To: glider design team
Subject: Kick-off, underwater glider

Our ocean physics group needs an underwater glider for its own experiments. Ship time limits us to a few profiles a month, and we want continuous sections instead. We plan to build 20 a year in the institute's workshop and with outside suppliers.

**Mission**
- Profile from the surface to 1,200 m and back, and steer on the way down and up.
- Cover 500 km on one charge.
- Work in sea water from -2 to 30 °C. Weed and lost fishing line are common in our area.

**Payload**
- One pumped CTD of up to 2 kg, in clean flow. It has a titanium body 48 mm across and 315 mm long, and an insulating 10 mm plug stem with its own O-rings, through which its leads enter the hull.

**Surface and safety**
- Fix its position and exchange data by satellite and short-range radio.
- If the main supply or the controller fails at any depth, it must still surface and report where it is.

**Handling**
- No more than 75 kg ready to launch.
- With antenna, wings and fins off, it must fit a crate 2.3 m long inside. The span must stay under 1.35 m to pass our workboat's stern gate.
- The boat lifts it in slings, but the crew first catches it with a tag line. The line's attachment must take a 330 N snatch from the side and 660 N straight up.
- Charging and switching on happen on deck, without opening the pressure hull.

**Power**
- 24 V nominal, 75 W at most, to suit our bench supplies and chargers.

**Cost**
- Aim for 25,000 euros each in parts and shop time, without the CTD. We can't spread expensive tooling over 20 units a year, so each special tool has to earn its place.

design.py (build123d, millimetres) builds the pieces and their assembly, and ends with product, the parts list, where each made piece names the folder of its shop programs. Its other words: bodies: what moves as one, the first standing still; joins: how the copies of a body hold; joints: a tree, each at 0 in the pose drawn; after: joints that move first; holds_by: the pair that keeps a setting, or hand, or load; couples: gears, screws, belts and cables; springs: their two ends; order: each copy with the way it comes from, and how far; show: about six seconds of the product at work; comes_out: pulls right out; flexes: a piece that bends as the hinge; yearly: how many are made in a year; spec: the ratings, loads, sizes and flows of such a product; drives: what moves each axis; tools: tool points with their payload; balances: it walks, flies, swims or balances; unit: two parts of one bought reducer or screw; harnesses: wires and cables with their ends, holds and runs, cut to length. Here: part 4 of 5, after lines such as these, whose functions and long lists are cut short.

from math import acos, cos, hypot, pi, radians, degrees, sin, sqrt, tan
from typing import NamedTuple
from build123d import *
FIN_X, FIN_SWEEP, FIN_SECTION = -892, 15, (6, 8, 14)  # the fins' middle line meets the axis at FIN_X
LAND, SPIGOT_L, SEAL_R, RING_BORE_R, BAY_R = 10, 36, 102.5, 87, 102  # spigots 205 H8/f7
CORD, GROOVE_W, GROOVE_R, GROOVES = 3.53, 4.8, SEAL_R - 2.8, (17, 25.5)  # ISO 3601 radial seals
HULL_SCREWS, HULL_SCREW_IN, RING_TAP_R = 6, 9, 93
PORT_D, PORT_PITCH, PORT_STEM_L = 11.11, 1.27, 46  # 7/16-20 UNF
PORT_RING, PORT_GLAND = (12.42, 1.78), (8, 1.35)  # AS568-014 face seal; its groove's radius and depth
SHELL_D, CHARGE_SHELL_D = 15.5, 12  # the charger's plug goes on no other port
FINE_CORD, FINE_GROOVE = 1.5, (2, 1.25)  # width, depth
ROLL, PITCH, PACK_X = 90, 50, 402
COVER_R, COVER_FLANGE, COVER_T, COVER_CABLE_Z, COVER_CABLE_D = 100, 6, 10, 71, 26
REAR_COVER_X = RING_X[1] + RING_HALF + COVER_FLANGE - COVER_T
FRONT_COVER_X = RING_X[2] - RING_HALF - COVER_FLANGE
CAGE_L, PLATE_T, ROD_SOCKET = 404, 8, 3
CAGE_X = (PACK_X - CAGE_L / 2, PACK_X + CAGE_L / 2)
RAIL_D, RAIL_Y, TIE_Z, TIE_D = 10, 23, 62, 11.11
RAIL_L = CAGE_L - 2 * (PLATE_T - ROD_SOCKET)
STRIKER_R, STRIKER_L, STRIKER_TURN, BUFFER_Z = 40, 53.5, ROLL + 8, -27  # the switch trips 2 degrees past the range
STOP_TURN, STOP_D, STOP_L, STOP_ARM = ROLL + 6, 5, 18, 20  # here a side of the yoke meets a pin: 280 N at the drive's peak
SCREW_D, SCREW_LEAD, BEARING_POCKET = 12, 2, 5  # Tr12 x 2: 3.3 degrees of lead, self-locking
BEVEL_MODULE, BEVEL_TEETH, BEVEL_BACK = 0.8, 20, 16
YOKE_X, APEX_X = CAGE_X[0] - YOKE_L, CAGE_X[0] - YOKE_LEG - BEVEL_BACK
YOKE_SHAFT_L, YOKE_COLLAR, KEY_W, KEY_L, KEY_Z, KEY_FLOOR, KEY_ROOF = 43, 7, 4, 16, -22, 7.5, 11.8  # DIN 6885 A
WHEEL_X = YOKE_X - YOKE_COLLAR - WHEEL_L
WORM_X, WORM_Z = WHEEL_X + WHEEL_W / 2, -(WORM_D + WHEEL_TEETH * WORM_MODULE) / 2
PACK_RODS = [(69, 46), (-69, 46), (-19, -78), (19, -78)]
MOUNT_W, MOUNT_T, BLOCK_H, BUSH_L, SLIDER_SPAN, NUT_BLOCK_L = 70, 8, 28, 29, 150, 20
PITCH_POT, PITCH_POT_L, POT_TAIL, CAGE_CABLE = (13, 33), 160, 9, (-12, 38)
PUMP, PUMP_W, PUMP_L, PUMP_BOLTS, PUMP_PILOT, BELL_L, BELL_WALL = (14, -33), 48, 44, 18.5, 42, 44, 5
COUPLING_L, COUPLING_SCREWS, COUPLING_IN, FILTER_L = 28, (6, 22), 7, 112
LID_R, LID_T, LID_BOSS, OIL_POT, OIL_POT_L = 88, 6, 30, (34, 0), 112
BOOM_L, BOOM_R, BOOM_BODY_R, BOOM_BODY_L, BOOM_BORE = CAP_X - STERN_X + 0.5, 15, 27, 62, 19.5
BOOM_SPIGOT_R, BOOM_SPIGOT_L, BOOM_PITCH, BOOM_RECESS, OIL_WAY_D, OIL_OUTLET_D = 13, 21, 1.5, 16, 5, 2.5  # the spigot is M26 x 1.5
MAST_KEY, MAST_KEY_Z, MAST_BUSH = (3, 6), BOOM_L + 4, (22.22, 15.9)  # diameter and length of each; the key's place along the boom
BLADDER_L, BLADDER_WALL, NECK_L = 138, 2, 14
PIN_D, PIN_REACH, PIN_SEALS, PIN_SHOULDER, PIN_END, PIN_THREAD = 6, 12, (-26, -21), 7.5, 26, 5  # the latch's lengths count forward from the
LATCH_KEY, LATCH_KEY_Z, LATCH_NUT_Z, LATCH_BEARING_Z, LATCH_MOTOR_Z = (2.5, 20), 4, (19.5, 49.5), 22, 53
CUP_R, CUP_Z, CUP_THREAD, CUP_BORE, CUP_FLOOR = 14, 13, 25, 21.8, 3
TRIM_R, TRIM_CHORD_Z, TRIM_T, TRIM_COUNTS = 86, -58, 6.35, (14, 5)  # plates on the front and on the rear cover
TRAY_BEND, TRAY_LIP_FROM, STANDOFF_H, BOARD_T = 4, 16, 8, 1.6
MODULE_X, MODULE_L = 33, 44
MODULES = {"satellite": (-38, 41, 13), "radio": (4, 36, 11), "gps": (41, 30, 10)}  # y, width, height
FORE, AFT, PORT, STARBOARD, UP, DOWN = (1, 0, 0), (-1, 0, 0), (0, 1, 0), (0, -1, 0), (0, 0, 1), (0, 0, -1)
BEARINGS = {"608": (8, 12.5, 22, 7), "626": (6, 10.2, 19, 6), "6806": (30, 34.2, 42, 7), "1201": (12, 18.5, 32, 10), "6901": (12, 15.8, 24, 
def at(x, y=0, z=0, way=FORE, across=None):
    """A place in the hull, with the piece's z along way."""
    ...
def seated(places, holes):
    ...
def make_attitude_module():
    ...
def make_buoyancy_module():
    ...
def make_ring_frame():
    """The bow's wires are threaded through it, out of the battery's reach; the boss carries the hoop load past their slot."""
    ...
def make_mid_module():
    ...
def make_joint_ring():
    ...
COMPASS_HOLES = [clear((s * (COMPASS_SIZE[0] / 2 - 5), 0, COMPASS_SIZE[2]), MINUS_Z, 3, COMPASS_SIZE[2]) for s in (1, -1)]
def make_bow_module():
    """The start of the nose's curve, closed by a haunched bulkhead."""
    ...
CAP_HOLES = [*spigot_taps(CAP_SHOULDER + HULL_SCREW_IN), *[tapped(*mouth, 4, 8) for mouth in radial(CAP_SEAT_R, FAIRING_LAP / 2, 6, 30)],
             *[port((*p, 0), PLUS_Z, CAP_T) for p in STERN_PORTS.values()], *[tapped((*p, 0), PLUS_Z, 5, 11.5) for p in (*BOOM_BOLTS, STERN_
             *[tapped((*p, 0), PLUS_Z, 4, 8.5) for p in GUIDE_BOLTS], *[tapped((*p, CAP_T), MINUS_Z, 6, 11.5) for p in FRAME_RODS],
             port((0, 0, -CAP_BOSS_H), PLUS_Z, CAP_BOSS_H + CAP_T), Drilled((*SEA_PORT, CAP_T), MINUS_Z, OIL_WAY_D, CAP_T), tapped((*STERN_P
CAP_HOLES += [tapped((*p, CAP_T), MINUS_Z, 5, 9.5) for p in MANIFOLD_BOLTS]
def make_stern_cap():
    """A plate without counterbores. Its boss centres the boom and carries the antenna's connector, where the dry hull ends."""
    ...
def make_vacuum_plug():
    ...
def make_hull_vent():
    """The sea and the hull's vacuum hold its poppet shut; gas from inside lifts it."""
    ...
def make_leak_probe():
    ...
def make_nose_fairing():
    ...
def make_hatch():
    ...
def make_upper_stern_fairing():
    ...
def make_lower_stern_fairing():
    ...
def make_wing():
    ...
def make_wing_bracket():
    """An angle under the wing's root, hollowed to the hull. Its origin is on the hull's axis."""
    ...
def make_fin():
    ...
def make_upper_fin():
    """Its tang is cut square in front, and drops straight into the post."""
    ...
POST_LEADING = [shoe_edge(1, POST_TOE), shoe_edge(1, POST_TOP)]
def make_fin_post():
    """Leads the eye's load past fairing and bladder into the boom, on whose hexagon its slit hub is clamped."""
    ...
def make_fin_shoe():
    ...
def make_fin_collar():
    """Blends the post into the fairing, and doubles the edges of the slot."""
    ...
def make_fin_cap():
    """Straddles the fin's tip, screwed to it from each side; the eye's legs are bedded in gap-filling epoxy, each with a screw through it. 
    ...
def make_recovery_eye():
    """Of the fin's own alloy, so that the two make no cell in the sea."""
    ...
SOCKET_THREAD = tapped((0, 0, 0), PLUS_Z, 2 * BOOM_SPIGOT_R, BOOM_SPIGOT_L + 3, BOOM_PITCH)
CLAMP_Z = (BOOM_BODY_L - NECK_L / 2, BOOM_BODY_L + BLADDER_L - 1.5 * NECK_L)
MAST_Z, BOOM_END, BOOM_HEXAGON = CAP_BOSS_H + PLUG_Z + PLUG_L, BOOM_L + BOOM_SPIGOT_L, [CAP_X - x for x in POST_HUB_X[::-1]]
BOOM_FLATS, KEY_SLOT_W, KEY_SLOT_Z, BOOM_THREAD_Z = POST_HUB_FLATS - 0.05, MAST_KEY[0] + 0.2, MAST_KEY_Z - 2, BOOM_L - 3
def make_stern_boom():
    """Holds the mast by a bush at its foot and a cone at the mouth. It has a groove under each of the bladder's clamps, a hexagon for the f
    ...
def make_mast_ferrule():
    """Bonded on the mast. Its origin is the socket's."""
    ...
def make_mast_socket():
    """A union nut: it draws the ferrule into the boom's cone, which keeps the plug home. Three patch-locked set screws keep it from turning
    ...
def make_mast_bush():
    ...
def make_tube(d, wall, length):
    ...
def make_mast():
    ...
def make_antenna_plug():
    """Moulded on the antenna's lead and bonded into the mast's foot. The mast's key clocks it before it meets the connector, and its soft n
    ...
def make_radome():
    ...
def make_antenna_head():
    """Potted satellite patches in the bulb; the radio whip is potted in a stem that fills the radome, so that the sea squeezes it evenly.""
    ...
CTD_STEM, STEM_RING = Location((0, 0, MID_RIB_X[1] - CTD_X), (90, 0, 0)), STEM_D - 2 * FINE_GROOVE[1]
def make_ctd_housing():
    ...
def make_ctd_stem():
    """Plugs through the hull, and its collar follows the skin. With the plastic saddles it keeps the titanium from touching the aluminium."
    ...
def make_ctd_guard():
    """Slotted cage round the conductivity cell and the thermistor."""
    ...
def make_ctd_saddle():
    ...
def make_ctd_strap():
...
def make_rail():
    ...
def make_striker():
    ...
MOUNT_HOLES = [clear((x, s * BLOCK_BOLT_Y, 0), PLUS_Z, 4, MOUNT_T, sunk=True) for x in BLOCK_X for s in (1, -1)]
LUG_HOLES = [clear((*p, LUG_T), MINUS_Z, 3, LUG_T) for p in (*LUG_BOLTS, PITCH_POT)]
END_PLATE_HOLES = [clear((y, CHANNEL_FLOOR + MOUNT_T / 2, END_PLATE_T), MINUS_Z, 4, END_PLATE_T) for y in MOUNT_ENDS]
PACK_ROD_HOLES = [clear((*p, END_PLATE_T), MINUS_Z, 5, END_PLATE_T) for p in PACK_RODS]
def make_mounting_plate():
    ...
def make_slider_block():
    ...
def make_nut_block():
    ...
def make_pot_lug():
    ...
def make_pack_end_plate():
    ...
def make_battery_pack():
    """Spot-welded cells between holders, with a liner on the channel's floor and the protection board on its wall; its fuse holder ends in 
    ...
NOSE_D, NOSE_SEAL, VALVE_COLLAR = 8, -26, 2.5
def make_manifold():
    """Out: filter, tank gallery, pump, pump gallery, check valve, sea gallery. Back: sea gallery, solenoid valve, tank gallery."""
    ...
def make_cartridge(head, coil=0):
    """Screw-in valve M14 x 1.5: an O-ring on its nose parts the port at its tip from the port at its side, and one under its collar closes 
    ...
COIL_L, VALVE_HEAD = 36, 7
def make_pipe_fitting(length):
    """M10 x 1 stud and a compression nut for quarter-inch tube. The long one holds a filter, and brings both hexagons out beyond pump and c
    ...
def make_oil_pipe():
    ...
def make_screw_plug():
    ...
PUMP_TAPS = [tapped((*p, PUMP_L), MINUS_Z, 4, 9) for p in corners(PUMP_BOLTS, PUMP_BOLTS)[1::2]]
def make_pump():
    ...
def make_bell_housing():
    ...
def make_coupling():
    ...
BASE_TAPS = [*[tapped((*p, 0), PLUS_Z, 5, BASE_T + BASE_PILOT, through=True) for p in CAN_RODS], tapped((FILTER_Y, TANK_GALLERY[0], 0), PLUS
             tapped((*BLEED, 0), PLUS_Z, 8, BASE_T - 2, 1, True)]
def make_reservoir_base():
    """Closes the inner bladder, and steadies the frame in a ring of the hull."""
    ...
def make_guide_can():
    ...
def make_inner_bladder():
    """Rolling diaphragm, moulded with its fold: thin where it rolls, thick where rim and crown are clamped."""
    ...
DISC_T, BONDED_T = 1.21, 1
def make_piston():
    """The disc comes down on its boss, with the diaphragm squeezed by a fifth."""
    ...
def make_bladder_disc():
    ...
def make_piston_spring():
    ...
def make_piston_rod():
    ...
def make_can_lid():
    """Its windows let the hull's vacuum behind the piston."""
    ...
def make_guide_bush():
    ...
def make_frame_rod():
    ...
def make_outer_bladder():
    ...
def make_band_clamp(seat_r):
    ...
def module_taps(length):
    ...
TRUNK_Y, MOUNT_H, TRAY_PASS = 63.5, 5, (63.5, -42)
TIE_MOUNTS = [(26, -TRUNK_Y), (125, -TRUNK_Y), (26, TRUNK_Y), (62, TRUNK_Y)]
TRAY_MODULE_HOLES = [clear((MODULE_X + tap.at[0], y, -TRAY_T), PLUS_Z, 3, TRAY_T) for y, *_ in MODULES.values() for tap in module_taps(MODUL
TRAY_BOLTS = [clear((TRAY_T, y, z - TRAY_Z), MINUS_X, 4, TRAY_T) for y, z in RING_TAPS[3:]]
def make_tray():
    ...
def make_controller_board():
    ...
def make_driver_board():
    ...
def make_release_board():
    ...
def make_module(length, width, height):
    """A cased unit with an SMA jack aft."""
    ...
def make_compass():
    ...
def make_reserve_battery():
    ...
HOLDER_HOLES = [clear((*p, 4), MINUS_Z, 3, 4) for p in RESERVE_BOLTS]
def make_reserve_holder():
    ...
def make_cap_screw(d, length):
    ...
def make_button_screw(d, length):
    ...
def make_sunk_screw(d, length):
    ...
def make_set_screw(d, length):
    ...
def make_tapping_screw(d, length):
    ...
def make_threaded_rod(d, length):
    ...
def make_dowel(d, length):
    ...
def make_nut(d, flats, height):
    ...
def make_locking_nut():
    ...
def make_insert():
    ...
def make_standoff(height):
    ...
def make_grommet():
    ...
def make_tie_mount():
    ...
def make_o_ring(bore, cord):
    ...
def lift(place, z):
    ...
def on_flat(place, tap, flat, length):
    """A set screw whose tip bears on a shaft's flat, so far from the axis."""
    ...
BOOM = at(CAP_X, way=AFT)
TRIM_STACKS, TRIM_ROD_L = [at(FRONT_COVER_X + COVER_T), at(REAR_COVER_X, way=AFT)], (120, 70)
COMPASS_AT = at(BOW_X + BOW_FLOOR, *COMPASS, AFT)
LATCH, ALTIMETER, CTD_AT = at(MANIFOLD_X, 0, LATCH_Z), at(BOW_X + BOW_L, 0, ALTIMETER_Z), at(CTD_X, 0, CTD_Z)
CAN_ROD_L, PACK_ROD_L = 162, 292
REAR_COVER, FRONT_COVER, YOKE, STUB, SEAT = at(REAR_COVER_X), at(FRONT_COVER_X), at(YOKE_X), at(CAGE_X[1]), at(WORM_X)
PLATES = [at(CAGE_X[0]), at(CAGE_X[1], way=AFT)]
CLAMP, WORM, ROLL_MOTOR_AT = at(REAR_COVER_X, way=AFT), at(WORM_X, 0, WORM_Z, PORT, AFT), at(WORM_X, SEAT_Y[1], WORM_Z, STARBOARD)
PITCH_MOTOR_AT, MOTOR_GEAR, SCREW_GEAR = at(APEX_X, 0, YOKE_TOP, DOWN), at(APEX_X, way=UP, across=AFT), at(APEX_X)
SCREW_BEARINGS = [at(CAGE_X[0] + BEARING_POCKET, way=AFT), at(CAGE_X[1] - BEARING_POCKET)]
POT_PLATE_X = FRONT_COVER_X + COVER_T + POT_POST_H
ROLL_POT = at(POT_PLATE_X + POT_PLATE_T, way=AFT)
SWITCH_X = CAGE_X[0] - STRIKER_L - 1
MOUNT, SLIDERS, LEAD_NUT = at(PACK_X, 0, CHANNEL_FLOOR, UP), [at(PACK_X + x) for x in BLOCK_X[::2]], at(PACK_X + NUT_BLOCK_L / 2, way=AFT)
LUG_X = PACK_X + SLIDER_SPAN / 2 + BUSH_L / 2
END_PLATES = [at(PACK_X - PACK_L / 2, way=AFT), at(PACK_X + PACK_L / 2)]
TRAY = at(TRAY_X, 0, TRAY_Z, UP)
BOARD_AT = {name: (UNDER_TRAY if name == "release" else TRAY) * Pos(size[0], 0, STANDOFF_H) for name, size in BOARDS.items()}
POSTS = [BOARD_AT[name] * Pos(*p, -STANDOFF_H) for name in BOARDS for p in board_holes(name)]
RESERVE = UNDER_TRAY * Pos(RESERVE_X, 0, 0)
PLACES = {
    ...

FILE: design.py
    "Outer bladder": lift(BOOM, BOOM_BODY_L - NECK_L), "Wide band clamp": lift(BOOM, CLAMP_Z[0]), "Narrow band clamp": lift(BOOM, CLAMP_Z[1]),

    "Rear cover": REAR_COVER, "Front cover": FRONT_COVER, "Cover screw": [*seated(REAR_COVER, REAR_COVER_BOLTS), *seated(FRONT_COVER, FRONT_COVER_BOLTS)],
    "Rear bearing outer ring": REAR_COVER, "Rear bearing inner ring": REAR_COVER, "Front bearing outer ring": FRONT_COVER, "Front bearing inner ring": FRONT_COVER,
    "Bearing clamp": CLAMP, "Clamp screw": seated(CLAMP, CLAMP_HOLES), "Cable post": at(REAR_COVER_X, *CABLE_POST, AFT),
    "Yoke": YOKE, "Stub shaft": STUB, "Hub screw": [*seated(YOKE, YOKE_HOLES), *seated(STUB, STUB_HOLES)],
    "Key": at(YOKE_X + KEY_Z, 0, KEY_FLOOR, UP), "Worm wheel": at(WHEEL_X, across=UP), "Retaining cap": at(WHEEL_X - RETAINER_L),
    "Motor seat": SEAT, "Seat screw": seated(SEAT, SEAT_HOLES), "Worm": WORM, "Worm nut": at(WORM_X, WORM_BEARING_Y, WORM_Z, STARBOARD),
    "Worm bearing outer ring": lift(WORM, WORM_BEARING_Y), "Worm bearing inner ring": lift(WORM, WORM_BEARING_Y), "Flange screw": [lift(p, WORM_FLANGE_T) for p in seated(SEAT, SEAT_TAPS)],
    "Hub bearing outer ring": lift(WORM, HUB_BEARING_Y), "Hub bearing inner ring": lift(WORM, HUB_BEARING_Y),
    "Gearmotor": ROLL_MOTOR_AT, "Gearmotor shaft": ROLL_MOTOR_AT, "Pitch gearmotor": PITCH_MOTOR_AT, "Pitch gearmotor shaft": PITCH_MOTOR_AT,
    "Cheek screw": seated(SEAT, SEAT_MOTOR_HOLES), "Gearmotor screw": [*seated(YOKE, YOKE_MOTOR_HOLES), *seated(LATCH, CUP_HOLES)],
    "Set screw": [on_flat(WORM, *WORM_TAP, 1.5, 4), on_flat(MOTOR_GEAR, *bevel_tap(4), 1.5, 4), on_flat(SCREW_GEAR, *bevel_tap(6), 2.5, 4), on_flat(STUB, *STUB_TAP, 1.5, 4),
                  on_flat(LATCH, LATCH_SET_TAP, 1.5, 4)],
    "Roll switch": at(SWITCH_X, 0, STRIKER_R), "Striker": [at(CAGE_X[0], *p, AFT) for p in STRIKERS], "Stop pin": [lift(p, -COVER_T) for p in seated(REAR_COVER, STOP_HOLES)],
    "Lock nut": [at(REAR_COVER_X, 0, STRIKER_R, AFT), lift(SCREW_BEARINGS[0], BEARINGS["608"][3])],
    "Potentiometer post": [at(FRONT_COVER_X + COVER_T, *p) for p in POT_POSTS], "Potentiometer plate": at(POT_PLATE_X), "Post screw": seated(at(POT_PLATE_X), POT_PLATE_HOLES),
    "Roll potentiometer": ROLL_POT, "Roll potentiometer shaft": ROLL_POT, "Roll potentiometer nut": lift(ROLL_POT, POT_PLATE_T),
    "Rear cage plate": PLATES[0], "Front cage plate": PLATES[1], "Cage screw": seated(PLATES, PLATE_ROD_HOLES), "Buffer": [p * Pos(0, BUFFER_Z, PLATE_T) for p in PLATES],
    "Rail": [PLATES[0] * Pos(*p, PLATE_T - ROD_SOCKET) for p in PLATE_RODS[:2]], "Tie rod": PLATES[0] * Pos(0, TIE_Z, PLATE_T - ROD_SOCKET),
    "Lead screw": at(CAGE_X[0] + BEARING_POCKET), "Screw bearing outer ring": SCREW_BEARINGS, "Screw bearing inner ring": SCREW_BEARINGS,
    "Motor bevel gear": MOTOR_GEAR, "Screw bevel gear": SCREW_GEAR,
    "Lead nut": LEAD_NUT, "Nut block": at(PACK_X), "Slider block": SLIDERS, "Ball bush": [p * Pos(s * RAIL_Y, 0, -BUSH_L / 2) for p in SLIDERS for s in (1, -1)],
    "Mounting plate": MOUNT, "Block screw": seated(MOUNT, MOUNT_HOLES), "Carriage screw": [*seated(LEAD_NUT, NUT_HOLES), *seated(at(LUG_X), LUG_HOLES)],
    "Potentiometer lug": at(LUG_X), "Pitch potentiometer": PLATES[0] * Pos(*PITCH_POT, PLATE_T), "Pitch potentiometer rod": at(LUG_X, *PITCH_POT, AFT),
    "Battery pack": at(PACK_X), "Pack end plate": END_PLATES, "End plate screw": seated(END_PLATES, END_PLATE_HOLES),
    "Pack rod": [at(PACK_X + PACK_ROD_L / 2, *p) for p in PACK_RODS], "Pack nut": seated(END_PLATES, PACK_ROD_HOLES),

    "Tray": TRAY, "Tray screw": seated(TRAY, TRAY_BOLTS), "Standoff": POSTS, "Board screw": [lift(p, STANDOFF_H + BOARD_T) for p in POSTS], "Tie mount": [TRAY * Pos(*p) for p in TIE_MOUNTS],
    "Grommet": [TRAY * Pos(*TRAY_PASS), PLATES[0] * Pos(*CAGE_CABLE, PLATE_T)],
    "Controller board": BOARD_AT["controller"], "Driver board": BOARD_AT["driver"], "Release board": BOARD_AT["release"],
    "Satellite modem": TRAY * Pos(MODULE_X, MODULES["satellite"][0]), "Radio modem": TRAY * Pos(MODULE_X, MODULES["radio"][0]), "GPS receiver": TRAY * Pos(MODULE_X, MODULES["gps"][0]),
    "Module screw": seated(TRAY, TRAY_MODULE_HOLES), "Compass": COMPASS_AT, "Compass screw": seated(COMPASS_AT, COMPASS_HOLES),
    "Reserve battery": RESERVE, "Reserve holder": RESERVE, "Holder screw": seated(RESERVE, HOLDER_HOLES),
}
PLACES = {name: places if isinstance(places, list) else [places] for name, places in PLACES.items()}


def copies(name, piece):
    return [place * piece for place in PLACES[name]]


if __name__ == "__main__":
    assembly = Compound(children=[
        *copies("Stern cap", make_stern_cap()),  # Stern cap
        *copies("Buoyancy module", make_buoyancy_module()),  # Buoyancy module
        *copies("Mid module", make_mid_module()),  # Mid module
        *copies("Attitude module", make_attitude_module()),  # Attitude module
        *copies("Bow module", make_bow_module()),  # Bow module
        *copies("Joint ring", make_joint_ring()),  # Joint ring
        *copies("Ring frame", make_ring_frame()),  # Ring frame
        *copies("Hull O-ring", make_o_ring(2 * GROOVE_R, CORD)),  # Hull O-ring
        *copies("Hull screw", make_sunk_screw(5, 16)),  # Hull screw
        *copies("Nose fairing", make_nose_fairing()),  # Nose fairing
        *copies("Nose screw", make_sunk_screw(4, 16)),  # Nose screw
        *copies("Upper stern fairing", make_upper_stern_fairing()),  # Upper stern fairing
        *copies("Lower stern fairing", make_lower_stern_fairing()),  # Lower stern fairing
        *copies("Stern screw", make_sunk_screw(4, 12)),  # Stern screw
        *copies("Tail screw", make_cap_screw(4, 14)),  # Tail screw
        *copies("Tail insert", make_insert()),  # Tail insert
        *copies("Hatch", make_hatch()),  # Hatch
        *copies("Hatch screw", make_sunk_screw(4, 12)),  # Hatch screw
        *copies("Hatch insert", make_insert()),  # Hatch insert
        *copies("Wing", make_wing()),  # Wing
        *copies("Wing bracket", make_wing_bracket()),  # Wing bracket
        *copies("Bracket screw", make_cap_screw(5, 20)),  # Bracket screw
        *copies("Wing screw", make_button_screw(5, 16)),  # Wing screw
        *copies("Fin shoe", make_fin_shoe()),  # Fin shoe
        *copies("Shoe screw", make_sunk_screw(5, 16)),  # Shoe screw
        *copies("Shoe nut", make_locking_nut()),  # Shoe nut
        *copies("Fin", make_fin()),  # Fin
        *copies("Fin screw", make_sunk_screw(4, 12)),  # Fin screw
        *copies("Fin post", make_fin_post()),  # Fin post
        *copies("Pinch screw", make_cap_screw(5, 20)),  # Pinch screw
        *copies("Fin collar", make_fin_collar()),  # Fin collar
        *copies("Upper fin", make_upper_fin()),  # Upper fin
        *copies("Upper fin screw", make_sunk_screw(5, 14)),  # Upper fin screw
        *copies("Fin cap", make_fin_cap()),  # Fin cap
        *copies("Fin cap screw", make_sunk_screw(5, 14)),  # Fin cap screw
        *copies("Recovery eye", make_recovery_eye()),  # Recovery eye
        *copies("Eye screw", make_sunk_screw(4, 20)),  # Eye screw
        *copies("Stern boom", make_stern_boom()),  # Stern boom
        *copies("Boom screw", make_cap_screw(5, 20)),  # Boom screw
        *copies("Boom O-ring", make_o_ring(8, FINE_CORD)),  # Boom O-ring
        *copies("Antenna connector", make_bulkhead_connector(SHELL_D)),  # Antenna connector
        *copies("Antenna plug", make_antenna_plug()),  # Antenna plug
        *copies("Mast socket", make_mast_socket()),  # Mast socket
        *copies("Socket screw", make_set_screw(4, 4)),  # Socket screw
        *copies("Mast ferrule", make_mast_ferrule()),  # Mast ferrule
        *copies("Mast key", make_dowel(*MAST_KEY)),  # Mast key
        *copies("Mast bush", make_mast_bush()),  # Mast bush
        *copies("Mast", make_mast()),  # Mast
        *copies("Radome", make_radome()),  # Radome
        *copies("Antenna head", make_antenna_head()),  # Antenna head
        *copies("CTD housing", make_ctd_housing()),  # CTD housing
        *copies("CTD stem", make_ctd_stem()),  # CTD stem
        *copies("CTD guard", make_ctd_guard()),  # CTD guard
        *copies("CTD saddle", make_ctd_saddle()),  # CTD saddle
        *copies("Saddle screw", make_button_screw(5, 12)),  # Saddle screw
        *copies("CTD strap", make_ctd_strap()),  # CTD strap
        *copies("Strap screw", make_tapping_screw(2.9, 13)),  # Strap screw
        *copies("Altimeter", make_altimeter()),  # Altimeter
        *copies("Altimeter screw", make_cap_screw(4, 16)),  # Altimeter screw
        *copies("Pressure sensor", make_pressure_sensor()),  # Pressure sensor
        *copies("Vacuum plug", make_vacuum_plug()),  # Vacuum plug
        *copies("Hull vent", make_hull_vent()),  # Hull vent
        *copies("Leak probe", make_leak_probe()),  # Leak probe
        *copies("Face O-ring", make_o_ring(*PORT_RING)),  # Face O-ring
        *copies("CTD O-ring", make_o_ring(STEM_RING, FINE_CORD)),  # CTD O-ring
        *copies("Latch O-ring", make_o_ring(LATCH_RING, FINE_CORD)),  # Latch O-ring
        *copies("Bulkhead connector", make_bulkhead_connector(SHELL_D)),  # Bulkhead connector
        *copies("Charge connector", make_bulkhead_connector(CHARGE_SHELL_D)),  # Charge connector
        *copies("Switching plug", make_connector_plug(SHELL_D)),  # Switching plug
        *copies("Dummy plug", make_connector_plug(CHARGE_SHELL_D)),  # Dummy plug
        *copies("Anode", make_anode()),  # Anode
        *copies("Anode screw", make_cap_screw(5, 20)),  # Anode screw
        *copies("Latch housing", make_latch_housing()),  # Latch housing
        *copies("Latch pin", make_latch_pin()),  # Latch pin
        *copies("Pin O-ring", make_o_ring(PIN_RING, FINE_CORD)),  # Pin O-ring
        *copies("Latch key", make_dowel(*LATCH_KEY)),  # Latch key
        *copies("Latch nut", make_latch_nut()),  # Latch nut
        *copies("Latch bearing outer ring", make_outer_ring("6901")),  # Latch bearing outer ring
        *copies("Latch bearing inner ring", make_inner_ring("6901")),  # Latch bearing inner ring
        *copies("Latch circlip", make_circlip()),  # Latch circlip
        *copies("Latch cup", make_latch_cup()),  # Latch cup
        *copies("Latch motor", make_gearmotor(SMALL_MOTOR)),  # Latch motor
        *copies("Latch motor shaft", make_gearmotor_shaft(SMALL_MOTOR)),  # Latch motor shaft
        *copies("Drop weight", make_drop_weight()),  # Drop weight
        *copies("Ejector spring", make_ejector_spring()),  # Ejector spring
        *copies("Weight guide", make_weight_guide()),  # Weight guide
        *copies("Guide screw", make_cap_screw(4, 12)),  # Guide screw
        *copies("Trim weight", make_trim_weight()),  # Trim weight
        *copies("Front trim rod", make_threaded_rod(5, TRIM_ROD_L[0])),  # Front trim rod
        *copies("Rear trim rod", make_threaded_rod(5, TRIM_ROD_L[1])),  # Rear trim rod
        *copies("Trim nut", make_locking_nut()),  # Trim nut
        *copies("Manifold", make_manifold()),  # Manifold
        *copies("Manifold screw", make_cap_screw(5, 50)),  # Manifold screw
        *copies("Screw plug", make_screw_plug()),  # Screw plug
        *copies("Port O-ring", make_o_ring(8, FINE_CORD)),  # Port O-ring
        *copies("Solenoid valve", make_cartridge(VALVE_HEAD, COIL_L)),  # Solenoid valve
        *copies("Relief valve", make_cartridge(22)),  # Relief valve
        *copies("Check valve", make_cartridge(VALVE_HEAD)),  # Check valve
        *copies("Valve nose O-ring", make_o_ring(NOSE_D - 2 * FINE_GROOVE[1], FINE_CORD)),  # Valve nose O-ring
        *copies("Valve collar O-ring", make_o_ring(14, FINE_CORD)),  # Valve collar O-ring
        *copies("Oil filter", make_pipe_fitting(FILTER_L)),  # Oil filter
        *copies("Oil pipe", make_oil_pipe()),  # Oil pipe
        *copies("Pipe fitting", make_pipe_fitting(22)),  # Pipe fitting
        *copies("Pump", make_pump()),  # Pump
        *copies("Pump shaft", make_flatted_shaft(8, PUMP_L - 12, PUMP_L + 20, 7, 12)),  # Pump shaft
        *copies("Pump screw", make_cap_screw(4, 50)),  # Pump screw
        *copies("Bell housing", make_bell_housing()),  # Bell housing
        *copies("Coupling", make_coupling()),  # Coupling
        *copies("Coupling screw", make_set_screw(4, 6)),  # Coupling screw
        *copies("Pump motor", make_gearmotor(PUMP_MOTOR)),  # Pump motor
        *copies("Pump motor shaft", make_gearmotor_shaft(PUMP_MOTOR)),  # Pump motor shaft
        *copies("Pump motor screw", make_cap_screw(4, 10)),  # Pump motor screw
        *copies("Frame rod", make_frame_rod()),  # Frame rod
        *copies("Frame screw", make_cap_screw(5, 20)),  # Frame screw
        *copies("Reservoir base", make_reservoir_base()),  # Reservoir base
        *copies("Guide can", make_guide_can()),  # Guide can
        *copies("Inner bladder", make_inner_bladder()),  # Inner bladder
        *copies("Can lid", make_can_lid()),  # Can lid
        *copies("Can rod", make_threaded_rod(5, CAN_ROD_L)),  # Can rod
        *copies("Can nut", make_locking_nut()),  # Can nut
        *copies("Guide bush", make_guide_bush()),  # Guide bush
        *copies("Piston", make_piston()),  # Piston
        *copies("Piston rod", make_piston_rod()),  # Piston rod
        *copies("Bladder disc", make_bladder_disc()),  # Bladder disc
        *copies("Piston spring", make_piston_spring()),  # Piston spring
        *copies("Bonded seal", make_tube(9, 1.65, BONDED_T)),  # Bonded seal
        *copies("Piston screw", make_button_screw(5, 16)),  # Piston screw
        *copies("Oil potentiometer", make_linear_pot(OIL_POT_L, True)),  # Oil potentiometer
        *copies("Oil potentiometer rod", make_pot_rod(146)),  # Oil potentiometer rod
        *copies("Oil rod screw", make_sunk_screw(3, 10)),  # Oil rod screw
        *copies("Outer bladder", make_outer_bladder()),  # Outer bladder
        *copies("Wide band clamp", make_band_clamp(BOOM_BODY_R)),  # Wide band clamp
        *copies("Narrow band clamp", make_band_clamp(BOOM_R)),  # Narrow band clamp
        *copies("Rear cover", make_rear_cover()),  # Rear cover
        *copies("Front cover", make_front_cover()),  # Front cover
        *copies("Cover screw", make_cap_screw(4, 16)),  # Cover screw
        *copies("Rear bearing outer ring", make_outer_ring("6806")),  # Rear bearing outer ring
        *copies("Rear bearing inner ring", make_inner_ring("6806")),  # Rear bearing inner ring
        *copies("Front bearing outer ring", make_outer_ring("1201")),  # Front bearing outer ring
        *copies("Front bearing inner ring", make_inner_ring("1201")),  # Front bearing inner ring
        *copies("Bearing clamp", make_bearing_clamp()),  # Bearing clamp
        *copies("Clamp screw", make_button_screw(3, 8)),  # Clamp screw
        *copies("Yoke", make_yoke()),  # Yoke
        *copies("Stub shaft", make_stub_shaft()),  # Stub shaft
        *copies("Hub screw", make_cap_screw(4, 12)),  # Hub screw
        *copies("Key", make_key()),  # Key
        *copies("Worm wheel", make_worm_wheel()),  # Worm wheel
        *copies("Retaining cap", make_retaining_cap()),  # Retaining cap
        *copies("Motor seat", make_motor_seat()),  # Motor seat
        *copies("Seat screw", make_cap_screw(4, 35)),  # Seat screw
        *copies("Worm", make_worm()),  # Worm
        *copies("Worm bearing outer ring", make_flanged_ring()),  # Worm bearing outer ring
        *copies("Worm bearing inner ring", make_inner_ring("626")),  # Worm bearing inner ring
        *copies("Worm nut", make_locking_nut()),  # Worm nut
        *copies("Flange screw", make_button_screw(3, 8)),  # Flange screw
        *copies("Hub bearing outer ring", make_outer_ring("MR128")),  # Hub bearing outer ring
        *copies("Hub bearing inner ring", make_inner_ring("MR128")),  # Hub bearing inner ring
        *copies("Gearmotor", make_gearmotor(SMALL_MOTOR)),  # Gearmotor
        *copies("Gearmotor shaft", make_gearmotor_shaft(SMALL_MOTOR)),  # Gearmotor shaft
        *copies("Pitch gearmotor", make_gearmotor(PITCH_MOTOR)),  # Pitch gearmotor
        *copies("Pitch gearmotor shaft", make_gearmotor_shaft(PITCH_MOTOR)),  # Pitch gearmotor shaft
        *copies("Cheek screw", make_cap_screw(2.5, 10)),  # Cheek screw
        *copies("Gearmotor screw", make_cap_screw(2.5, 6)),  # Gearmotor screw
        *copies("Set screw", make_set_screw(3, 4)),  # Set screw
        *copies("Roll switch", make_roll_switch()),  # Roll switch
        *copies("Striker", make_striker()),  # Striker
        *copies("Stop pin", make_dowel(STOP_D, STOP_L)),  # Stop pin
        *copies("Lock nut", make_nut(8, 13, 4)),  # Lock nut
        *copies("Potentiometer post", make_standoff(POT_POST_H)),  # Potentiometer post
        *copies("Potentiometer plate", make_pot_plate()),  # Potentiometer plate
        *copies("Post screw", make_button_screw(3, 5)),  # Post screw
        *copies("Roll potentiometer", make_rotary_pot()),  # Roll potentiometer
        *copies("Roll potentiometer shaft", make_flatted_shaft(6, -1.4, 20, 4.5, 10)),  # Roll potentiometer shaft
        *copies("Roll potentiometer nut", make_nut(7, 10, 2.5)),  # Roll potentiometer nut
        *copies("Rear cage plate", make_rear_cage_plate()),  # Rear cage plate
        *copies("Front cage plate", make_front_cage_plate()),  # Front cage plate
        *copies("Cage screw", make_sunk_screw(5, 16)),  # Cage screw
        *copies("Buffer", make_buffer()),  # Buffer
        *copies("Rail", make_rail()),  # Rail
        *copies("Tie rod", make_tie_rod()),  # Tie rod
        *copies("Lead screw", make_lead_screw()),  # Lead screw
        *copies("Screw bearing outer ring", make_outer_ring("608")),  # Screw bearing outer ring
        *copies("Screw bearing inner ring", make_inner_ring("608")),  # Screw bearing inner ring
        *copies("Motor bevel gear", make_mitre_gear(4, 0)),  # Motor bevel gear
        *copies("Screw bevel gear", make_mitre_gear(6, 180 / BEVEL_TEETH)),  # Screw bevel gear
        *copies("Lead nut", make_lead_nut()),  # Lead nut
        *copies("Nut block", make_nut_block()),  # Nut block
        *copies("Slider block", make_slider_block()),  # Slider block
        *copies("Ball bush", make_ball_bush()),  # Ball bush
        *copies("Mounting plate", make_mounting_plate()),  # Mounting plate
        *copies("Block screw", make_sunk_screw(4, 14)),  # Block screw
        *copies("Carriage screw", make_cap_screw(3, 10)),  # Carriage screw
        *copies("Potentiometer lug", make_pot_lug()),  # Potentiometer lug
        *copies("Pitch potentiometer", make_linear_pot(PITCH_POT_L, False)),  # Pitch potentiometer
        *copies("Pitch potentiometer rod", make_pot_rod(205)),  # Pitch potentiometer rod
        *copies("Battery pack", make_battery_pack()),  # Battery pack
        *copies("Pack end plate", make_pack_end_plate()),  # Pack end plate
        *copies("End plate screw", make_button_screw(4, 16)),  # End plate screw
        *copies("Pack rod", make_threaded_rod(5, PACK_ROD_L)),  # Pack rod
        *copies("Pack nut", make_locking_nut()),  # Pack nut
        *copies("Tray", make_tray()),  # Tray
        *copies("Tray screw", make_cap_screw(4, 12)),  # Tray screw
        *copies("Standoff", make_standoff(STANDOFF_H)),  # Standoff
        *copies("Board screw", make_button_screw(3, 6)),  # Board screw
        *copies("Cable post", make_standoff(CABLE_POST_L)),  # Cable post
        *copies("Tie mount", make_tie_mount()),  # Tie mount
        *copies("Grommet", make_grommet()),  # Grommet
        *copies("Controller board", make_controller_board()),  # Controller board
        *copies("Driver board", make_driver_board()),  # Driver board
        *copies("Release board", make_release_board()),  # Release board
        *copies("Satellite modem", make_module(MODULE_L, *MODULES["satellite"][1:])),  # Satellite modem
        *copies("Radio modem", make_module(MODULE_L, *MODULES["radio"][1:])),  # Radio modem
        *copies("GPS receiver", make_module(MODULE_L, *MODULES["gps"][1:])),  # GPS receiver
        *copies("Module screw", make_button_screw(3, 8)),  # Module screw
        *copies("Compass", make_compass()),  # Compass
        *copies("Compass screw", make_cap_screw(3, 20)),  # Compass screw
        *copies("Reserve battery", make_reserve_battery()),  # Reserve battery
        *copies("Reserve holder", make_reserve_holder()),  # Reserve holder
        *copies("Holder screw", make_button_screw(3, 8)),  # Holder screw
    ])


# ---------------------------------------------------------------- Pieces
ALLOY, YELLOW = "aluminium 6061-T6", "#f6ec48 paint"
SMALL_GEARMOTOR, LARGE_GEARMOTOR = "brushed planetary gear motor 22 mm, 84:1, 24 V 5.4 W, 90 rpm, 0.25 N m", "brushed planetary gear motor 42 mm, 14:1, 24 V 67 W, 420 rpm, 0.8 N m"
PITCH_GEARMOTOR, HUB_BEARING = f"{SMALL_GEARMOTOR}, output shaft on two ball races for 75 N of side load at 8.5 mm", "ball bearing MR128, 8 x 12 x 3.5"
LEAD_SCREW, OIL_PUMP = "lead screw Tr12x2 with bronze flange nut", "axial piston pump 0.3 mL a turn, 300 bar"
REAR_BEARING, FRONT_BEARING, WORM_BEARING = "ball bearing 6806, 30 x 42 x 7", "self-aligning ball bearing 1201, 12 x 32 x 10", "flanged ball bearing F626, 6 x 19 x 6"
ROTARY_POT = "conductive-plastic rotary potentiometer, 10k linear, D shaft, bush M7"
SHORT_POT, LONG_POT = "linear potentiometer 5k, rod type, 90 mm stroke", "linear potentiometer 5k, rod type, 125 mm stroke"
VALVE, LATCH_GEARMOTOR = "cartridge solenoid valve 2/2, shut at rest, 1 mm seat, holds 210 bar, 24 V 5 W", "brushed planetary gear motor 22 mm, 84:1, 12 V 5.4 W, 90 rpm, 0.25 N m"
CTD = "pumped CTD sensor, 8 to 20 V 0.24 W, RS-232, 1500 m, with insulating hull stem"


def made(folder, material=ALLOY, finish="aluminium", **more):
    return {"folder": folder, "material": material, "finish": finish, **more}


def bought(name, material, finish, grams, **more):
    return {"bought": name, "material": material, "finish": finish, "grams": grams, **more}


def stainless(name):
    return {"bought": name, "material": "stainless steel 316", "finish": "stainless steel"}


def o_ring(bore, cord):
    return {"bought": f"ORING {bore:g}x{cord:g}", "material": "rubber NBR"}


def thread(male, d, pitch, start, end):
    return {"male": male, "d": d, "pitch": pitch, "from": [0, 0, start], "to": [0, 0, end]}


def threads(holes):
    return [{"male": False, "d": h.d, "pitch": h.pitch, "from": list(h.at), "to": list(Vector(h.at) + Vector(h.along) * h.thread)} for h in holes if h.thread]


def standoff(height):
    return bought(f"brass standoff M3, {height} high, with 6 mm stud", "brass", "brass", round(0.22 * height, 1), threads=[thread(True, 3, 0.5, 0, -6), thread(False, 3, 0.5, height, height - 6)])


def module(name, length, grams):
    return bought(name, "aluminium", "nickel", grams, threads=threads(module_taps(length)))


PORT_STUD, CARTRIDGE = [thread(True, PORT_D, PORT_PITCH, 0, -12)], [thread(True, 14, 1.5, 0, -9.5)]

PIECES = {
    "Stern cap": made("stern_cap", ALLOY, YELLOW, threads=threads(CAP_HOLES)),
    "Buoyancy module": made("buoyancy_module", ALLOY, YELLOW),
    "Mid module": made("mid_module", ALLOY, "#c2c68e paint"),
    "Attitude module": made("attitude_module", ALLOY, YELLOW),
    "Bow module": made("bow_module", ALLOY, YELLOW),
    "Joint ring": made("joint_ring", ALLOY, YELLOW),
    "Ring frame": made("ring_frame"),
    "Hull O-ring": o_ring(2 * GROOVE_R, CORD),  # AS568-265, 196.44 x 3.53, named as stretched in its groove
    "Hull screw": stainless("ISO10642 M5x16"),
    "Nose fairing": made("nose_fairing", "PA12", YELLOW),
    "Nose screw": stainless("ISO10642 M4x16"),
    "Upper stern fairing": made("upper_stern_fairing", "PA12", YELLOW),
    "Lower stern fairing": made("lower_stern_fairing", "PA12", YELLOW),
    "Stern screw": stainless("ISO10642 M4x12"),
    "Tail screw": stainless("ISO4762 M4x14"),
    "Tail insert": {"bought": "INSERT M4x8"},
    "Hatch": made("hatch", "PA12", YELLOW),
    "Hatch screw": stainless("ISO10642 M4x12"),
    "Hatch insert": {"bought": "INSERT M4x8"},
    "Wing": made("wing", "phenolic laminate", "#e4f2e8 paint"),
    "Wing bracket": made("wing_bracket"),
    "Bracket screw": stainless("ISO4762 M5x20"),
    "Wing screw": stainless("ISO7380 M5x16"),
    "Fin shoe": made("fin_shoe", "PA12", "black plastic"),
    "Shoe screw": stainless("ISO10642 M5x16"),
    "Shoe nut": stainless("ISO7040 M5"),
    "Fin": made("fin", ALLOY, "#9c5450 paint"),
    "Fin screw": stainless("ISO10642 M4x12"),
    "Fin post": made("fin_post", ALLOY, "black paint"),
    "Pinch screw": stainless("ISO4762 M5x20"),
    "Fin collar": made("fin_collar", "PA12", "black plastic"),
    "Upper fin": made("upper_fin", ALLOY, "#9c5450 paint"),
    "Upper fin screw": stainless("ISO10642 M5x14"),
    "Fin cap": made("fin_cap", ALLOY, "black paint"),
    "Fin cap screw": stainless("ISO10642 M5x14"),
    "Recovery eye": made("recovery_eye"),
    "Eye screw": stainless("ISO10642 M4x20"),
    "Stern boom": made("stern_boom", threads=[thread(True, SOCKET_THREAD.d, BOOM_PITCH, BOOM_THREAD_Z, BOOM_END)]),
    "Boom screw": stainless("ISO4762 M5x20"),
    "Boom O-ring": o_ring(8, FINE_CORD),
    "Antenna connector": bought("wet-mate bulkhead connector, 3 coaxial contacts with leads, 200 bar open face, 7/16-20 stem", "stainless steel 316", "stainless steel", 55, threads=PORT_STUD),
    "Antenna plug": bought("wet-mate cable plug, 3 coaxial contacts, keyed, with moulded bend relief, 200 bar", "polyurethane", "black plastic", 14),
    "Mast socket": made("mast_socket", ALLOY, "dark grey paint", threads=threads([SOCKET_THREAD])),
    "Socket screw": stainless("ISO4026 M4x4"),
    "Mast ferrule": made("mast_ferrule"),
    "Mast key": stainless("ISO2338 {}x{}".format(*MAST_KEY)),
    "Mast bush": bought("plain sleeve bush 3/4 x 7/8 x 5/8 in, plastic, for use under water", "filled acetal", "dark grey plastic", 2.2),
    "Mast": made("mast"),
    "Radome": made("radome", "PVC", "#eee8e0 plastic"),
    "Antenna head": bought("potted GPS, Iridium and UHF antenna with water-blocked lead, 2000 m", "polyurethane", "white plastic", 135),
    "CTD housing": bought(CTD, "titanium", "stainless steel", 840),
    "CTD stem": bought(CTD, "PEEK", "#b9a98a plastic", 9),
    "CTD guard": bought(CTD, "titanium", "#6f8682 paint", 300),
    "CTD saddle": made("ctd_saddle", "PA12", "dark grey plastic"),
    "Saddle screw": stainless("ISO7380 M5x12"),
    "CTD strap": made("ctd_strap", "PA12", "dark grey plastic"),
    "Strap screw": stainless("TAPPING 2.9x13"),
    "Altimeter": bought("altimeter 200 kHz, 12 V 0.5 W, RS-232, 2000 m, two-bolt flange", "polyurethane", "black plastic", 330),
    "Altimeter screw": stainless("ISO4762 M4x16"),
    "Pressure sensor": bought("pressure sensor 160 bar, 3.3 V ratiometric, 7/16-20 stem", "stainless steel 316", "stainless steel", 65, threads=PORT_STUD),
    "Vacuum plug": bought("hexagon plug 7/16-20 with face groove", "stainless steel 316", "stainless steel", 23, threads=PORT_STUD),
    "Hull vent": bought("housing pressure relief valve, opens outward at 0.35 bar, 2000 m, 7/16-20 stem", "stainless steel 316", "stainless steel", 40, threads=PORT_STUD),
    "Leak probe": bought("water leak probe, two gilt pins, with leads and stud M3", "acetal", "white plastic", 2, threads=[thread(True, 3, 0.5, 0, -5)]),
    "Face O-ring": o_ring(*PORT_RING),
    "CTD O-ring": o_ring(STEM_RING, FINE_CORD),
    "Latch O-ring": o_ring(LATCH_RING, FINE_CORD),
    "Bulkhead connector": bought("wet-mate bulkhead connector, 2 sockets, 10 A, 7/16-20 stem", "stainless steel 316", "stainless steel", 45, threads=[*PORT_STUD, thread(True, SHELL_D, 1.5, 10, 24)]),
    "Charge connector": bought("wet-mate bulkhead connector, small keyed shell, 3 pins, 10 A, 7/16-20 stem", "stainless steel 316", "stainless steel", 40, threads=[*PORT_STUD, thread(True, CHARGE_SHELL_D, 1, 10, 24)]),
    "Switching plug": bought("wet-mate shorting plug (main switch), 2 pins, 10 A, with locking sleeve", "acetal", "red plastic", 14, threads=[thread(False, SHELL_D, 1.5, 0, 14)]),
    "Dummy plug": bought("wet-mate dummy plug, small keyed shell, 3 sockets, with locking sleeve", "acetal", "black plastic", 10, threads=[thread(False, CHARGE_SHELL_D, 1, 0, 14)]),
    "Anode": bought("zinc anode 32 x 12", "zinc", "zinc", 58),
    "Anode screw": stainless("ISO4762 M5x20"),
    "Latch housing": made("latch_housing", "stainless steel 316", "stainless steel", threads=[thread(True, 16, 1.5, *LATCH_STUD), thread(True, CUP_THREAD, CUP_TAP.pitch, CUP_Z, LATCH_NUT_Z[0])]),
    "Latch pin": made("latch_pin", "phosphor bronze", "bronze", threads=[thread(True, PIN_THREAD, LATCH_NUT_TAP.pitch, PIN_SHOULDER + 2, PIN_END)]),
    "Pin O-ring": o_ring(PIN_RING, FINE_CORD),
    "Latch key": stainless("ISO2338 {}x{}".format(*LATCH_KEY)),
    "Latch nut": made("latch_nut", "stainless steel 303", "stainless steel", threads=threads([LATCH_NUT_TAP])),
    "Latch bearing outer ring": {"bought": "BEARING 6901"},
    "Latch bearing inner ring": {"bought": "BEARING 6901"},
    "Latch circlip": bought("shaft circlip DIN 471 12 x 1, groove 11.5 x 1.1", "spring steel", "blackened spring steel", 0.5),
    "Latch cup": made("latch_cup", threads=threads([CUP_TAP])),
    "Latch motor": bought(LATCH_GEARMOTOR, "steel and zinc", "grey zinc steel", 81, threads=threads(SMALL_MOTOR.taps)),
    "Latch motor shaft": bought(LATCH_GEARMOTOR, "steel C45", "steel", 2),
    "Drop weight": made("drop_weight", "brass C360", "grey paint"),
    "Ejector spring": made("ejector_spring", "stainless steel 316", "stainless steel"),
    "Weight guide": made("weight_guide", "PA12", "black plastic"),
    "Guide screw": stainless("ISO4762 M4x12"),
    "Trim weight": made("trim_weight", "brass C260", "brass"),
    "Front trim rod": stainless(f"ROD M5x{TRIM_ROD_L[0]}"),
    "Rear trim rod": stainless(f"ROD M5x{TRIM_ROD_L[1]}"),
    "Trim nut": stainless("ISO7040 M5"),
    "Manifold": made("manifold"),
    "Manifold screw": stainless("ISO4762 M5x50"),
    "Screw plug": bought("screw plug M8x1 with captive seal, 400 bar", "steel", "zinc steel", 6, threads=[thread(True, 8, 1, 0, -7)]),
    "Port O-ring": o_ring(8, FINE_CORD),
    "Solenoid valve": bought(VALVE, "stainless steel 303", "black paint", 170, threads=CARTRIDGE),
    "Relief valve": bought("cartridge relief valve M14x1.5, set to 160 bar", "stainless steel 303", "stainless steel", 55, threads=CARTRIDGE),
    "Check valve": bought("cartridge check valve M14x1.5, 350 bar", "stainless steel 303", "stainless steel", 30, threads=CARTRIDGE),
    "Valve nose O-ring": o_ring(NOSE_D - 2 * FINE_GROOVE[1], FINE_CORD),
    "Valve collar O-ring": o_ring(14, FINE_CORD),
    "Oil filter": bought("in-line oil filter 25 um, M10x1 with captive seal to 1/4 in compression fitting", "stainless steel 316", "stainless steel", 45, threads=[thread(True, 10, 1, 0, -8)]),
    "Oil pipe": made("oil_pipe", "stainless steel 316", "stainless steel"),
    "Pipe fitting": bought("compression fitting 1/4 in, stud M10x1 with captive seal", "stainless steel 316", "stainless steel", 25, threads=[thread(True, 10, 1, 0, -8)]),
    "Pump": bought(OIL_PUMP, "steel", "blackened steel", 520, threads=threads(PUMP_TAPS)),
    "Pump shaft": bought(OIL_PUMP, "steel", "steel", 12),
    "Pump screw": stainless("ISO4762 M4x50"),
    "Bell housing": made("bell_housing"),
    "Coupling": made("coupling", "stainless steel 303", "stainless steel"),
    "Coupling screw": stainless("ISO4026 M4x6"),
    "Pump motor": bought(LARGE_GEARMOTOR, "steel and zinc", "grey zinc steel", 630, threads=threads(PUMP_MOTOR.taps)),
    "Pump motor shaft": bought(LARGE_GEARMOTOR, "steel C45", "steel", 12),
    "Pump motor screw": stainless("ISO4762 M4x10"),
    "Frame rod": made("frame_rod", threads=[thread(True, 6, 1, -2, -10)]),
    "Frame screw": stainless("ISO4762 M5x20"),
    "Reservoir base": made("reservoir_base", threads=threads(BASE_TAPS)),
    "Guide can": made("guide_can"),
    "Inner bladder": made("inner_bladder", "rubber NBR", "black rubber"),
    "Can lid": made("can_lid"),
    "Can rod": stainless(f"ROD M5x{CAN_ROD_L}"),
    "Can nut": stainless("ISO7040 M5"),
    "Guide bush": bought("flanged plain bush 10 x 12 x 10, flange 18, plastic", "filled pa6 with solid lubricant", "dark grey plastic", 0.7),
    "Piston": made("piston"),
    "Piston rod": made("piston_rod"),
    "Bladder disc": made("bladder_disc", "aluminium 5052-H32"),
    "Piston spring": made("piston_spring", "stainless steel 304", "stainless steel"),
    "Bonded seal": bought("bonded seal M5, 5.7 x 9 x 1, nitrile lip", "zinc steel", "zinc steel", 0.2),
    "Piston screw": stainless("ISO7380 M5x16"),
    "Oil potentiometer": bought(SHORT_POT, "aluminium", "blue paint", 32, threads=[thread(True, 10, 1, 0, -6)]),
    "Oil potentiometer rod": bought(SHORT_POT, "stainless steel 303", "stainless steel", 20, threads=[thread(False, 3, 0.5, 0, 8)]),
    "Oil rod screw": stainless("ISO10642 M3x10"),
    "Outer bladder": made("outer_bladder", "rubber NBR", "black rubber"),
    "Wide band clamp": bought("stepless ear hose clamp 60 x 7", "stainless steel 316", "stainless steel", 7),
    "Narrow band clamp": bought("stepless ear hose clamp 35 x 7", "stainless steel 316", "stainless steel", 4),
    "Rear cover": made("rear_cover"),
    "Front cover": made("front_cover"),
    "Cover screw": stainless("ISO4762 M4x16"),
    "Rear bearing outer ring": bought(REAR_BEARING, "bearing steel", "ground steel", 15),
    "Rear bearing inner ring": bought(REAR_BEARING, "bearing steel", "ground steel", 10),
    "Front bearing outer ring": bought(FRONT_BEARING, "bearing steel", "ground steel", 29),
    "Front bearing inner ring": bought(FRONT_BEARING, "bearing steel", "ground steel", 11),
    "Bearing clamp": made("bearing_clamp", "stainless steel 304", "stainless steel"),
    "Clamp screw": stainless("ISO7380 M3x8"),
    "Yoke": made("yoke", "stainless steel 303", "stainless steel", threads=[thread(True, 20, 1, -YOKE_SHAFT_L, 6.5 - YOKE_SHAFT_L)]),
    "Stub shaft": made("stub_shaft", "stainless steel 303", "stainless steel"),
    "Hub screw": stainless("ISO4762 M4x12"),
    "Key": bought("parallel key DIN6885 A 4 x 4 x 16, steel C45", "steel C45", "bright steel", 1.9),
    "Worm wheel": made("worm_wheel", "phosphor bronze", "bronze"),
    "Retaining cap": made("retaining_cap", threads=[thread(False, 20, 1, 0, RETAINER_L)]),
    "Motor seat": made("motor_seat"),
    "Seat screw": stainless("ISO4762 M4x35"),
    "Worm": made("worm", "steel C45", "steel", threads=[thread(True, 5, 0.8, WORM_STUD_Y - 2, WORM_STUD_Y - WORM_STUD_L)]),
    "Worm bearing outer ring": bought(WORM_BEARING, "bearing steel", "ground steel", 7),
    "Worm bearing inner ring": bought(WORM_BEARING, "bearing steel", "ground steel", 2.4),
    "Worm nut": stainless("ISO7040 M5"),
    "Flange screw": stainless("ISO7380 M3x8"),
    "Hub bearing outer ring": bought(HUB_BEARING, "bearing steel", "ground steel", 0.7),
    "Hub bearing inner ring": bought(HUB_BEARING, "bearing steel", "ground steel", 0.4),
    "Gearmotor": bought(SMALL_GEARMOTOR, "steel and zinc", "grey zinc steel", 81, threads=threads(SMALL_MOTOR.taps)),
    "Gearmotor shaft": bought(SMALL_GEARMOTOR, "steel C45", "steel", 2),
    "Pitch gearmotor": bought(PITCH_GEARMOTOR, "steel and zinc", "grey zinc steel", 92, threads=threads(PITCH_MOTOR.taps)),
    "Pitch gearmotor shaft": bought(PITCH_GEARMOTOR, "steel C45", "steel", 2),
    "Cheek screw": stainless("ISO4762 M2.5x10"),
    "Gearmotor screw": stainless("ISO4762 M2.5x6"),
    "Set screw": stainless("ISO4026 M3x4"),
    "Roll switch": bought("inductive proximity switch M8x1, 2 mm, 10 to 30 V, NPN", "stainless steel 303", "nickel", 12, threads=[thread(True, 8, 1, 0, 4 - SWITCH_L)]),
    "Striker": made("striker", "free-cutting steel 11SMnPb30", "zinc steel", threads=[thread(True, 5, 0.8, -2, -7.5)]),
    "Stop pin": {"bought": f"ISO2338 {STOP_D}x{STOP_L}"},
    "Lock nut": stainless("ISO4035 M8x1"),
    "Potentiometer post": standoff(POT_POST_H),
    "Potentiometer plate": made("pot_plate", "stainless spring steel 301", "stainless steel"),
    "Post screw": stainless("ISO7380 M3x5"),
    "Roll potentiometer": bought(ROTARY_POT, "zinc steel", "zinc steel", 6.5, threads=[thread(True, 7, 0.75, 0, 7)]),
    "Roll potentiometer shaft": bought(ROTARY_POT, "aluminium", "aluminium", 1.6),
    "Roll potentiometer nut": bought("panel nut M7x0.75", "nickel brass", "nickel", 0.8, threads=[thread(False, 7, 0.75, 0, 2.5)]),
    "Rear cage plate": made("rear_cage_plate", threads=threads(REAR_PLATE_HOLES)),
    "Front cage plate": made("front_cage_plate"),
    "Cage screw": stainless("ISO10642 M5x16"),
    "Buffer": bought("stop buffer 10 x 4.5 with stud M4", "polyurethane on steel", "black rubber", 1.2, threads=[thread(True, 4, 0.7, 0, -6)]),
    "Rail": bought(f"linear shaft 10 h6 x {RAIL_L}, hardened and ground, ends tapped M5", "hardened shaft steel", "ground steel", 238, threads=threads(ROD_TAPS)),
    "Tie rod": made("tie_rod"),
    "Lead screw": bought(LEAD_SCREW, "steel C45", "steel", 300, threads=[thread(True, 8, 1, -6, -11)]),
    "Screw bearing outer ring": {"bought": "BEARING 608"},
    "Screw bearing inner ring": {"bought": "BEARING 608"},
    "Motor bevel gear": bought("mitre gear module 0.8, 20 teeth, bore 4, hardened", "steel C45", "steel", 8.6, threads=threads(bevel_tap(4))),
    "Screw bevel gear": bought("mitre gear module 0.8, 20 teeth, bore 6, hardened", "steel C45", "steel", 7.5, threads=threads(bevel_tap(6))),
    "Lead nut": bought(LEAD_SCREW, "bronze", "bronze", 46),
    "Nut block": made("nut_block"),
    "Slider block": made("slider_block"),
    "Ball bush": bought("linear ball bush 10 x 19 x 29, standard, 372 N", "bearing steel", "ground steel", 30),
    "Mounting plate": made("mounting_plate"),
    "Block screw": stainless("ISO10642 M4x14"),
    "Carriage screw": stainless("ISO4762 M3x10"),
    "Potentiometer lug": made("pot_lug", "stainless steel 304", "stainless steel"),
    "Pitch potentiometer": bought(LONG_POT, "aluminium", "blue paint", 44, threads=[thread(True, 10, 1, 0, -POT_TAIL)]),
    "Pitch potentiometer rod": bought(LONG_POT, "stainless steel 303", "stainless steel", 28, threads=[thread(False, 3, 0.5, 0, 8)]),
    "Battery pack": bought("lithium-ion battery 25.2 V 80 Ah, 168 cells 18650, with protection board, thermistor, 6.3 A time-lag fuse and MR30 socket", "lithium cells", "#2f7fc1 plastic", 8550),
    "Pack end plate": made("pack_end_plate", "stainless steel 304", "stainless steel"),
    "End plate screw": stainless("ISO7380 M4x16"),
    "Pack rod": stainless(f"ROD M5x{PACK_ROD_L}"),
    "Pack nut": stainless("ISO7040 M5"),
    "Tray": made("tray", "aluminium 5052-H32"),
    "Tray screw": stainless("ISO4762 M4x12"),
    "Standoff": standoff(STANDOFF_H),
    "Board screw": stainless("ISO7380 M3x6"),
    "Cable post": standoff(CABLE_POST_L),
    "Tie mount": bought("cable tie mount with stud M3", "PA6", "white plastic", 0.4, threads=[thread(True, 3, 0.5, 0, -4)]),
    "Grommet": bought("rubber grommet for a 12 mm hole, 12 x 8, 3 mm panel", "rubber", "black rubber", 1, flexible=True),
    "Controller board": made("controller_board", "FR4", "green plastic"),
    "Driver board": made("driver_board", "FR4", "green plastic"),
    "Release board": made("release_board", "FR4", "green plastic"),
    "Satellite modem": module("Iridium short-burst modem, 5 V, 1.5 A in bursts", MODULE_L, 30),
    "Radio modem": module("UHF radio modem, 5 V 2.5 W", MODULE_L, 24),
    "GPS receiver": module("GPS receiver, 5 V 0.2 W", MODULE_L, 18),
    "Module screw": stainless("ISO7380 M3x8"),
    "Compass": bought("tilt-compensated compass, I2C, 3.3 V 0.05 W", "aluminium", "nickel", 12),
    "Compass screw": stainless("ISO4762 M3x20"),
    "Reserve battery": bought("primary lithium battery 12 V 2.4 Ah, four wound manganese dioxide cells CR17450, 1 A without end at -20 C, with protection fuse", "lithium cells", "#6a3d9a plastic", 98),
    "Reserve holder": made("reserve_holder", "PA12", "black plastic"),
    "Holder screw": stainless("ISO7380 M3x8"),
}


# ---------------------------------------------------------------- Order of assembly, from the stern forward
# Worm, mitre gears, lead screw, latch nut and ball bushes are packed with a synthetic NLGI 1 grease for -40 C; the O-rings take silicone grease.
# The threads and seats of the screws in hull, boom, post, upper fin and fin cap, and the post's hexagon, are masked from the coats: they bond all of these to the anodes.
def named(*items):
    """Copies: all of a piece by its name, one as "Name-2", a run as ("Name", first, last)."""
    out = []
    for item in items:
        name, first, last = item if isinstance(item, tuple) else (item, 1, len(PLACES.get(item, ())))
        out += [f"{name}-{k}" for k in range(first, last + 1)] or [item]
    return out


def put(way, travel, *items):
    return {"put": named(*items), "from": list(way), "travel": travel}


def led(path, *items):
    return {"put": named(*items), "path": path}


def drive(travel, *items):
    """Screws and plugs go in along their own axes."""
    ways = {}
    for copy in named(*items):
        name, _, number = copy.rpartition("-")
        ways.setdefault(tuple(round(v, 5) for v in PLACES[name][int(number) - 1].z_axis.direction), []).append(copy)
    return [put(way, travel, *together) for way, together in ways.items()]


def group(name, first, *steps):
    return {"group": name, "steps": [{"put": named(*first)}, *steps]}


def screw_in(copy, ring, travel):
    """What goes into a port takes its O-ring first."""
    way, name = drive(0, copy)[0]["from"], f"port {ring}"
    return [group(name, [copy], put([-v for v in way], travel, f"Face O-ring-{ring}")), put(way, travel, f"@{name}")]


def close_joint(k):
    return drive(18, ("Hull screw", HULL_SCREWS * k + 1, HULL_SCREWS * (k + 1)))


def seal_ring(k):
    return [put(way, SPIGOT_L, f"Hull O-ring-{4 * k + n}") for n, way in ((-1, AFT), (0, AFT), (1, FORE), (2, FORE))]


def trim(stack, rods):
    plates = named(("Trim weight", sum(TRIM_COUNTS[:stack - 1]) + 1, sum(TRIM_COUNTS[:stack])))
    return [*drive(15, rods), *[step for plate in plates for step in drive(TRIM_ROD_L[0], plate)], *drive(40, ("Trim nut", 2 * stack - 1, 2 * stack))]


def sealed_valve(k, name):
    tip = [-v for v in drive(0, name)[0]["from"]]
    return group(name.lower(), [name], put(tip, 30, f"Valve collar O-ring-{k}"), put(tip, 5, f"Valve nose O-ring-{k}"))


def fin_way(side):
    return (-sin(radians(FIN_SWEEP)), 0, side * cos(radians(FIN_SWEEP)))


def foot_steps(name, k, side):
    return [put(fin_way(side), 20, name), *drive(8, ("Shoe nut", 4 * k - 3, 4 * k)), *drive(18, ("Shoe screw", 4 * k - 3, 4 * k))]


POST_RAKE = (Vector(POST_LEADING[1]) - Vector(POST_LEADING[0])).normalized()
ORDER = [
    {"put": ["Stern cap-1"]},
    put(FORE, SPIGOT_L, "Hull O-ring-1"), put(FORE, SPIGOT_L, "Hull O-ring-2"),
    *[step for ring, copy in enumerate(named("Bulkhead connector", "Charge connector", "Pressure sensor", "Hull vent", "Antenna connector"), 2) for step in screw_in(copy, ring, PORT_STEM_L + 2)],
    *drive(14, "Anode-1"), *drive(22, "Anode screw-1"), *drive(8, "Leak probe-1"),
    group("sealed pin", ["Latch pin"], put(AFT, 35, "Pin O-ring-2"), put(AFT, 30, "Pin O-ring-1")),
    group("jack nut", ["Latch nut"], put(FORE, 30, "Latch bearing outer ring", "Latch bearing inner ring"), put(FORE, 25, "Latch circlip")),
    group("latch drive", ["Latch cup"], put(FORE, 15, "Latch motor", "Latch motor shaft"), *drive(45, ("Gearmotor screw", 5, 8)), put(AFT, 40, "@jack nut"), *drive(15, "Set screw-5")),
    group("release", ["Latch housing"], put(AFT, 25, "Latch O-ring-2"), put(AFT, 25, "Latch O-ring-1"), put(AFT, 70, "@sealed pin"), *drive(22, "Latch key"), put(FORE, 15, "@latch drive")),
    group("boom", ["Stern boom"], put(FORE, 4, "Boom O-ring"), put(FORE, 60, "Mast bush")),
    put(AFT, 40, "@boom"), *drive(22, "Boom screw"), led([[-14, 0, 0], [0, 0, -70]], "Weight guide"), *drive(14, "Guide screw"),
    put(DOWN, 70, "Ejector spring"), put(DOWN, 70, "Drop weight"), put(FORE, 70, "@release"),  # tried on the bench before the hull goes on; for a new weight the motor opens the latch
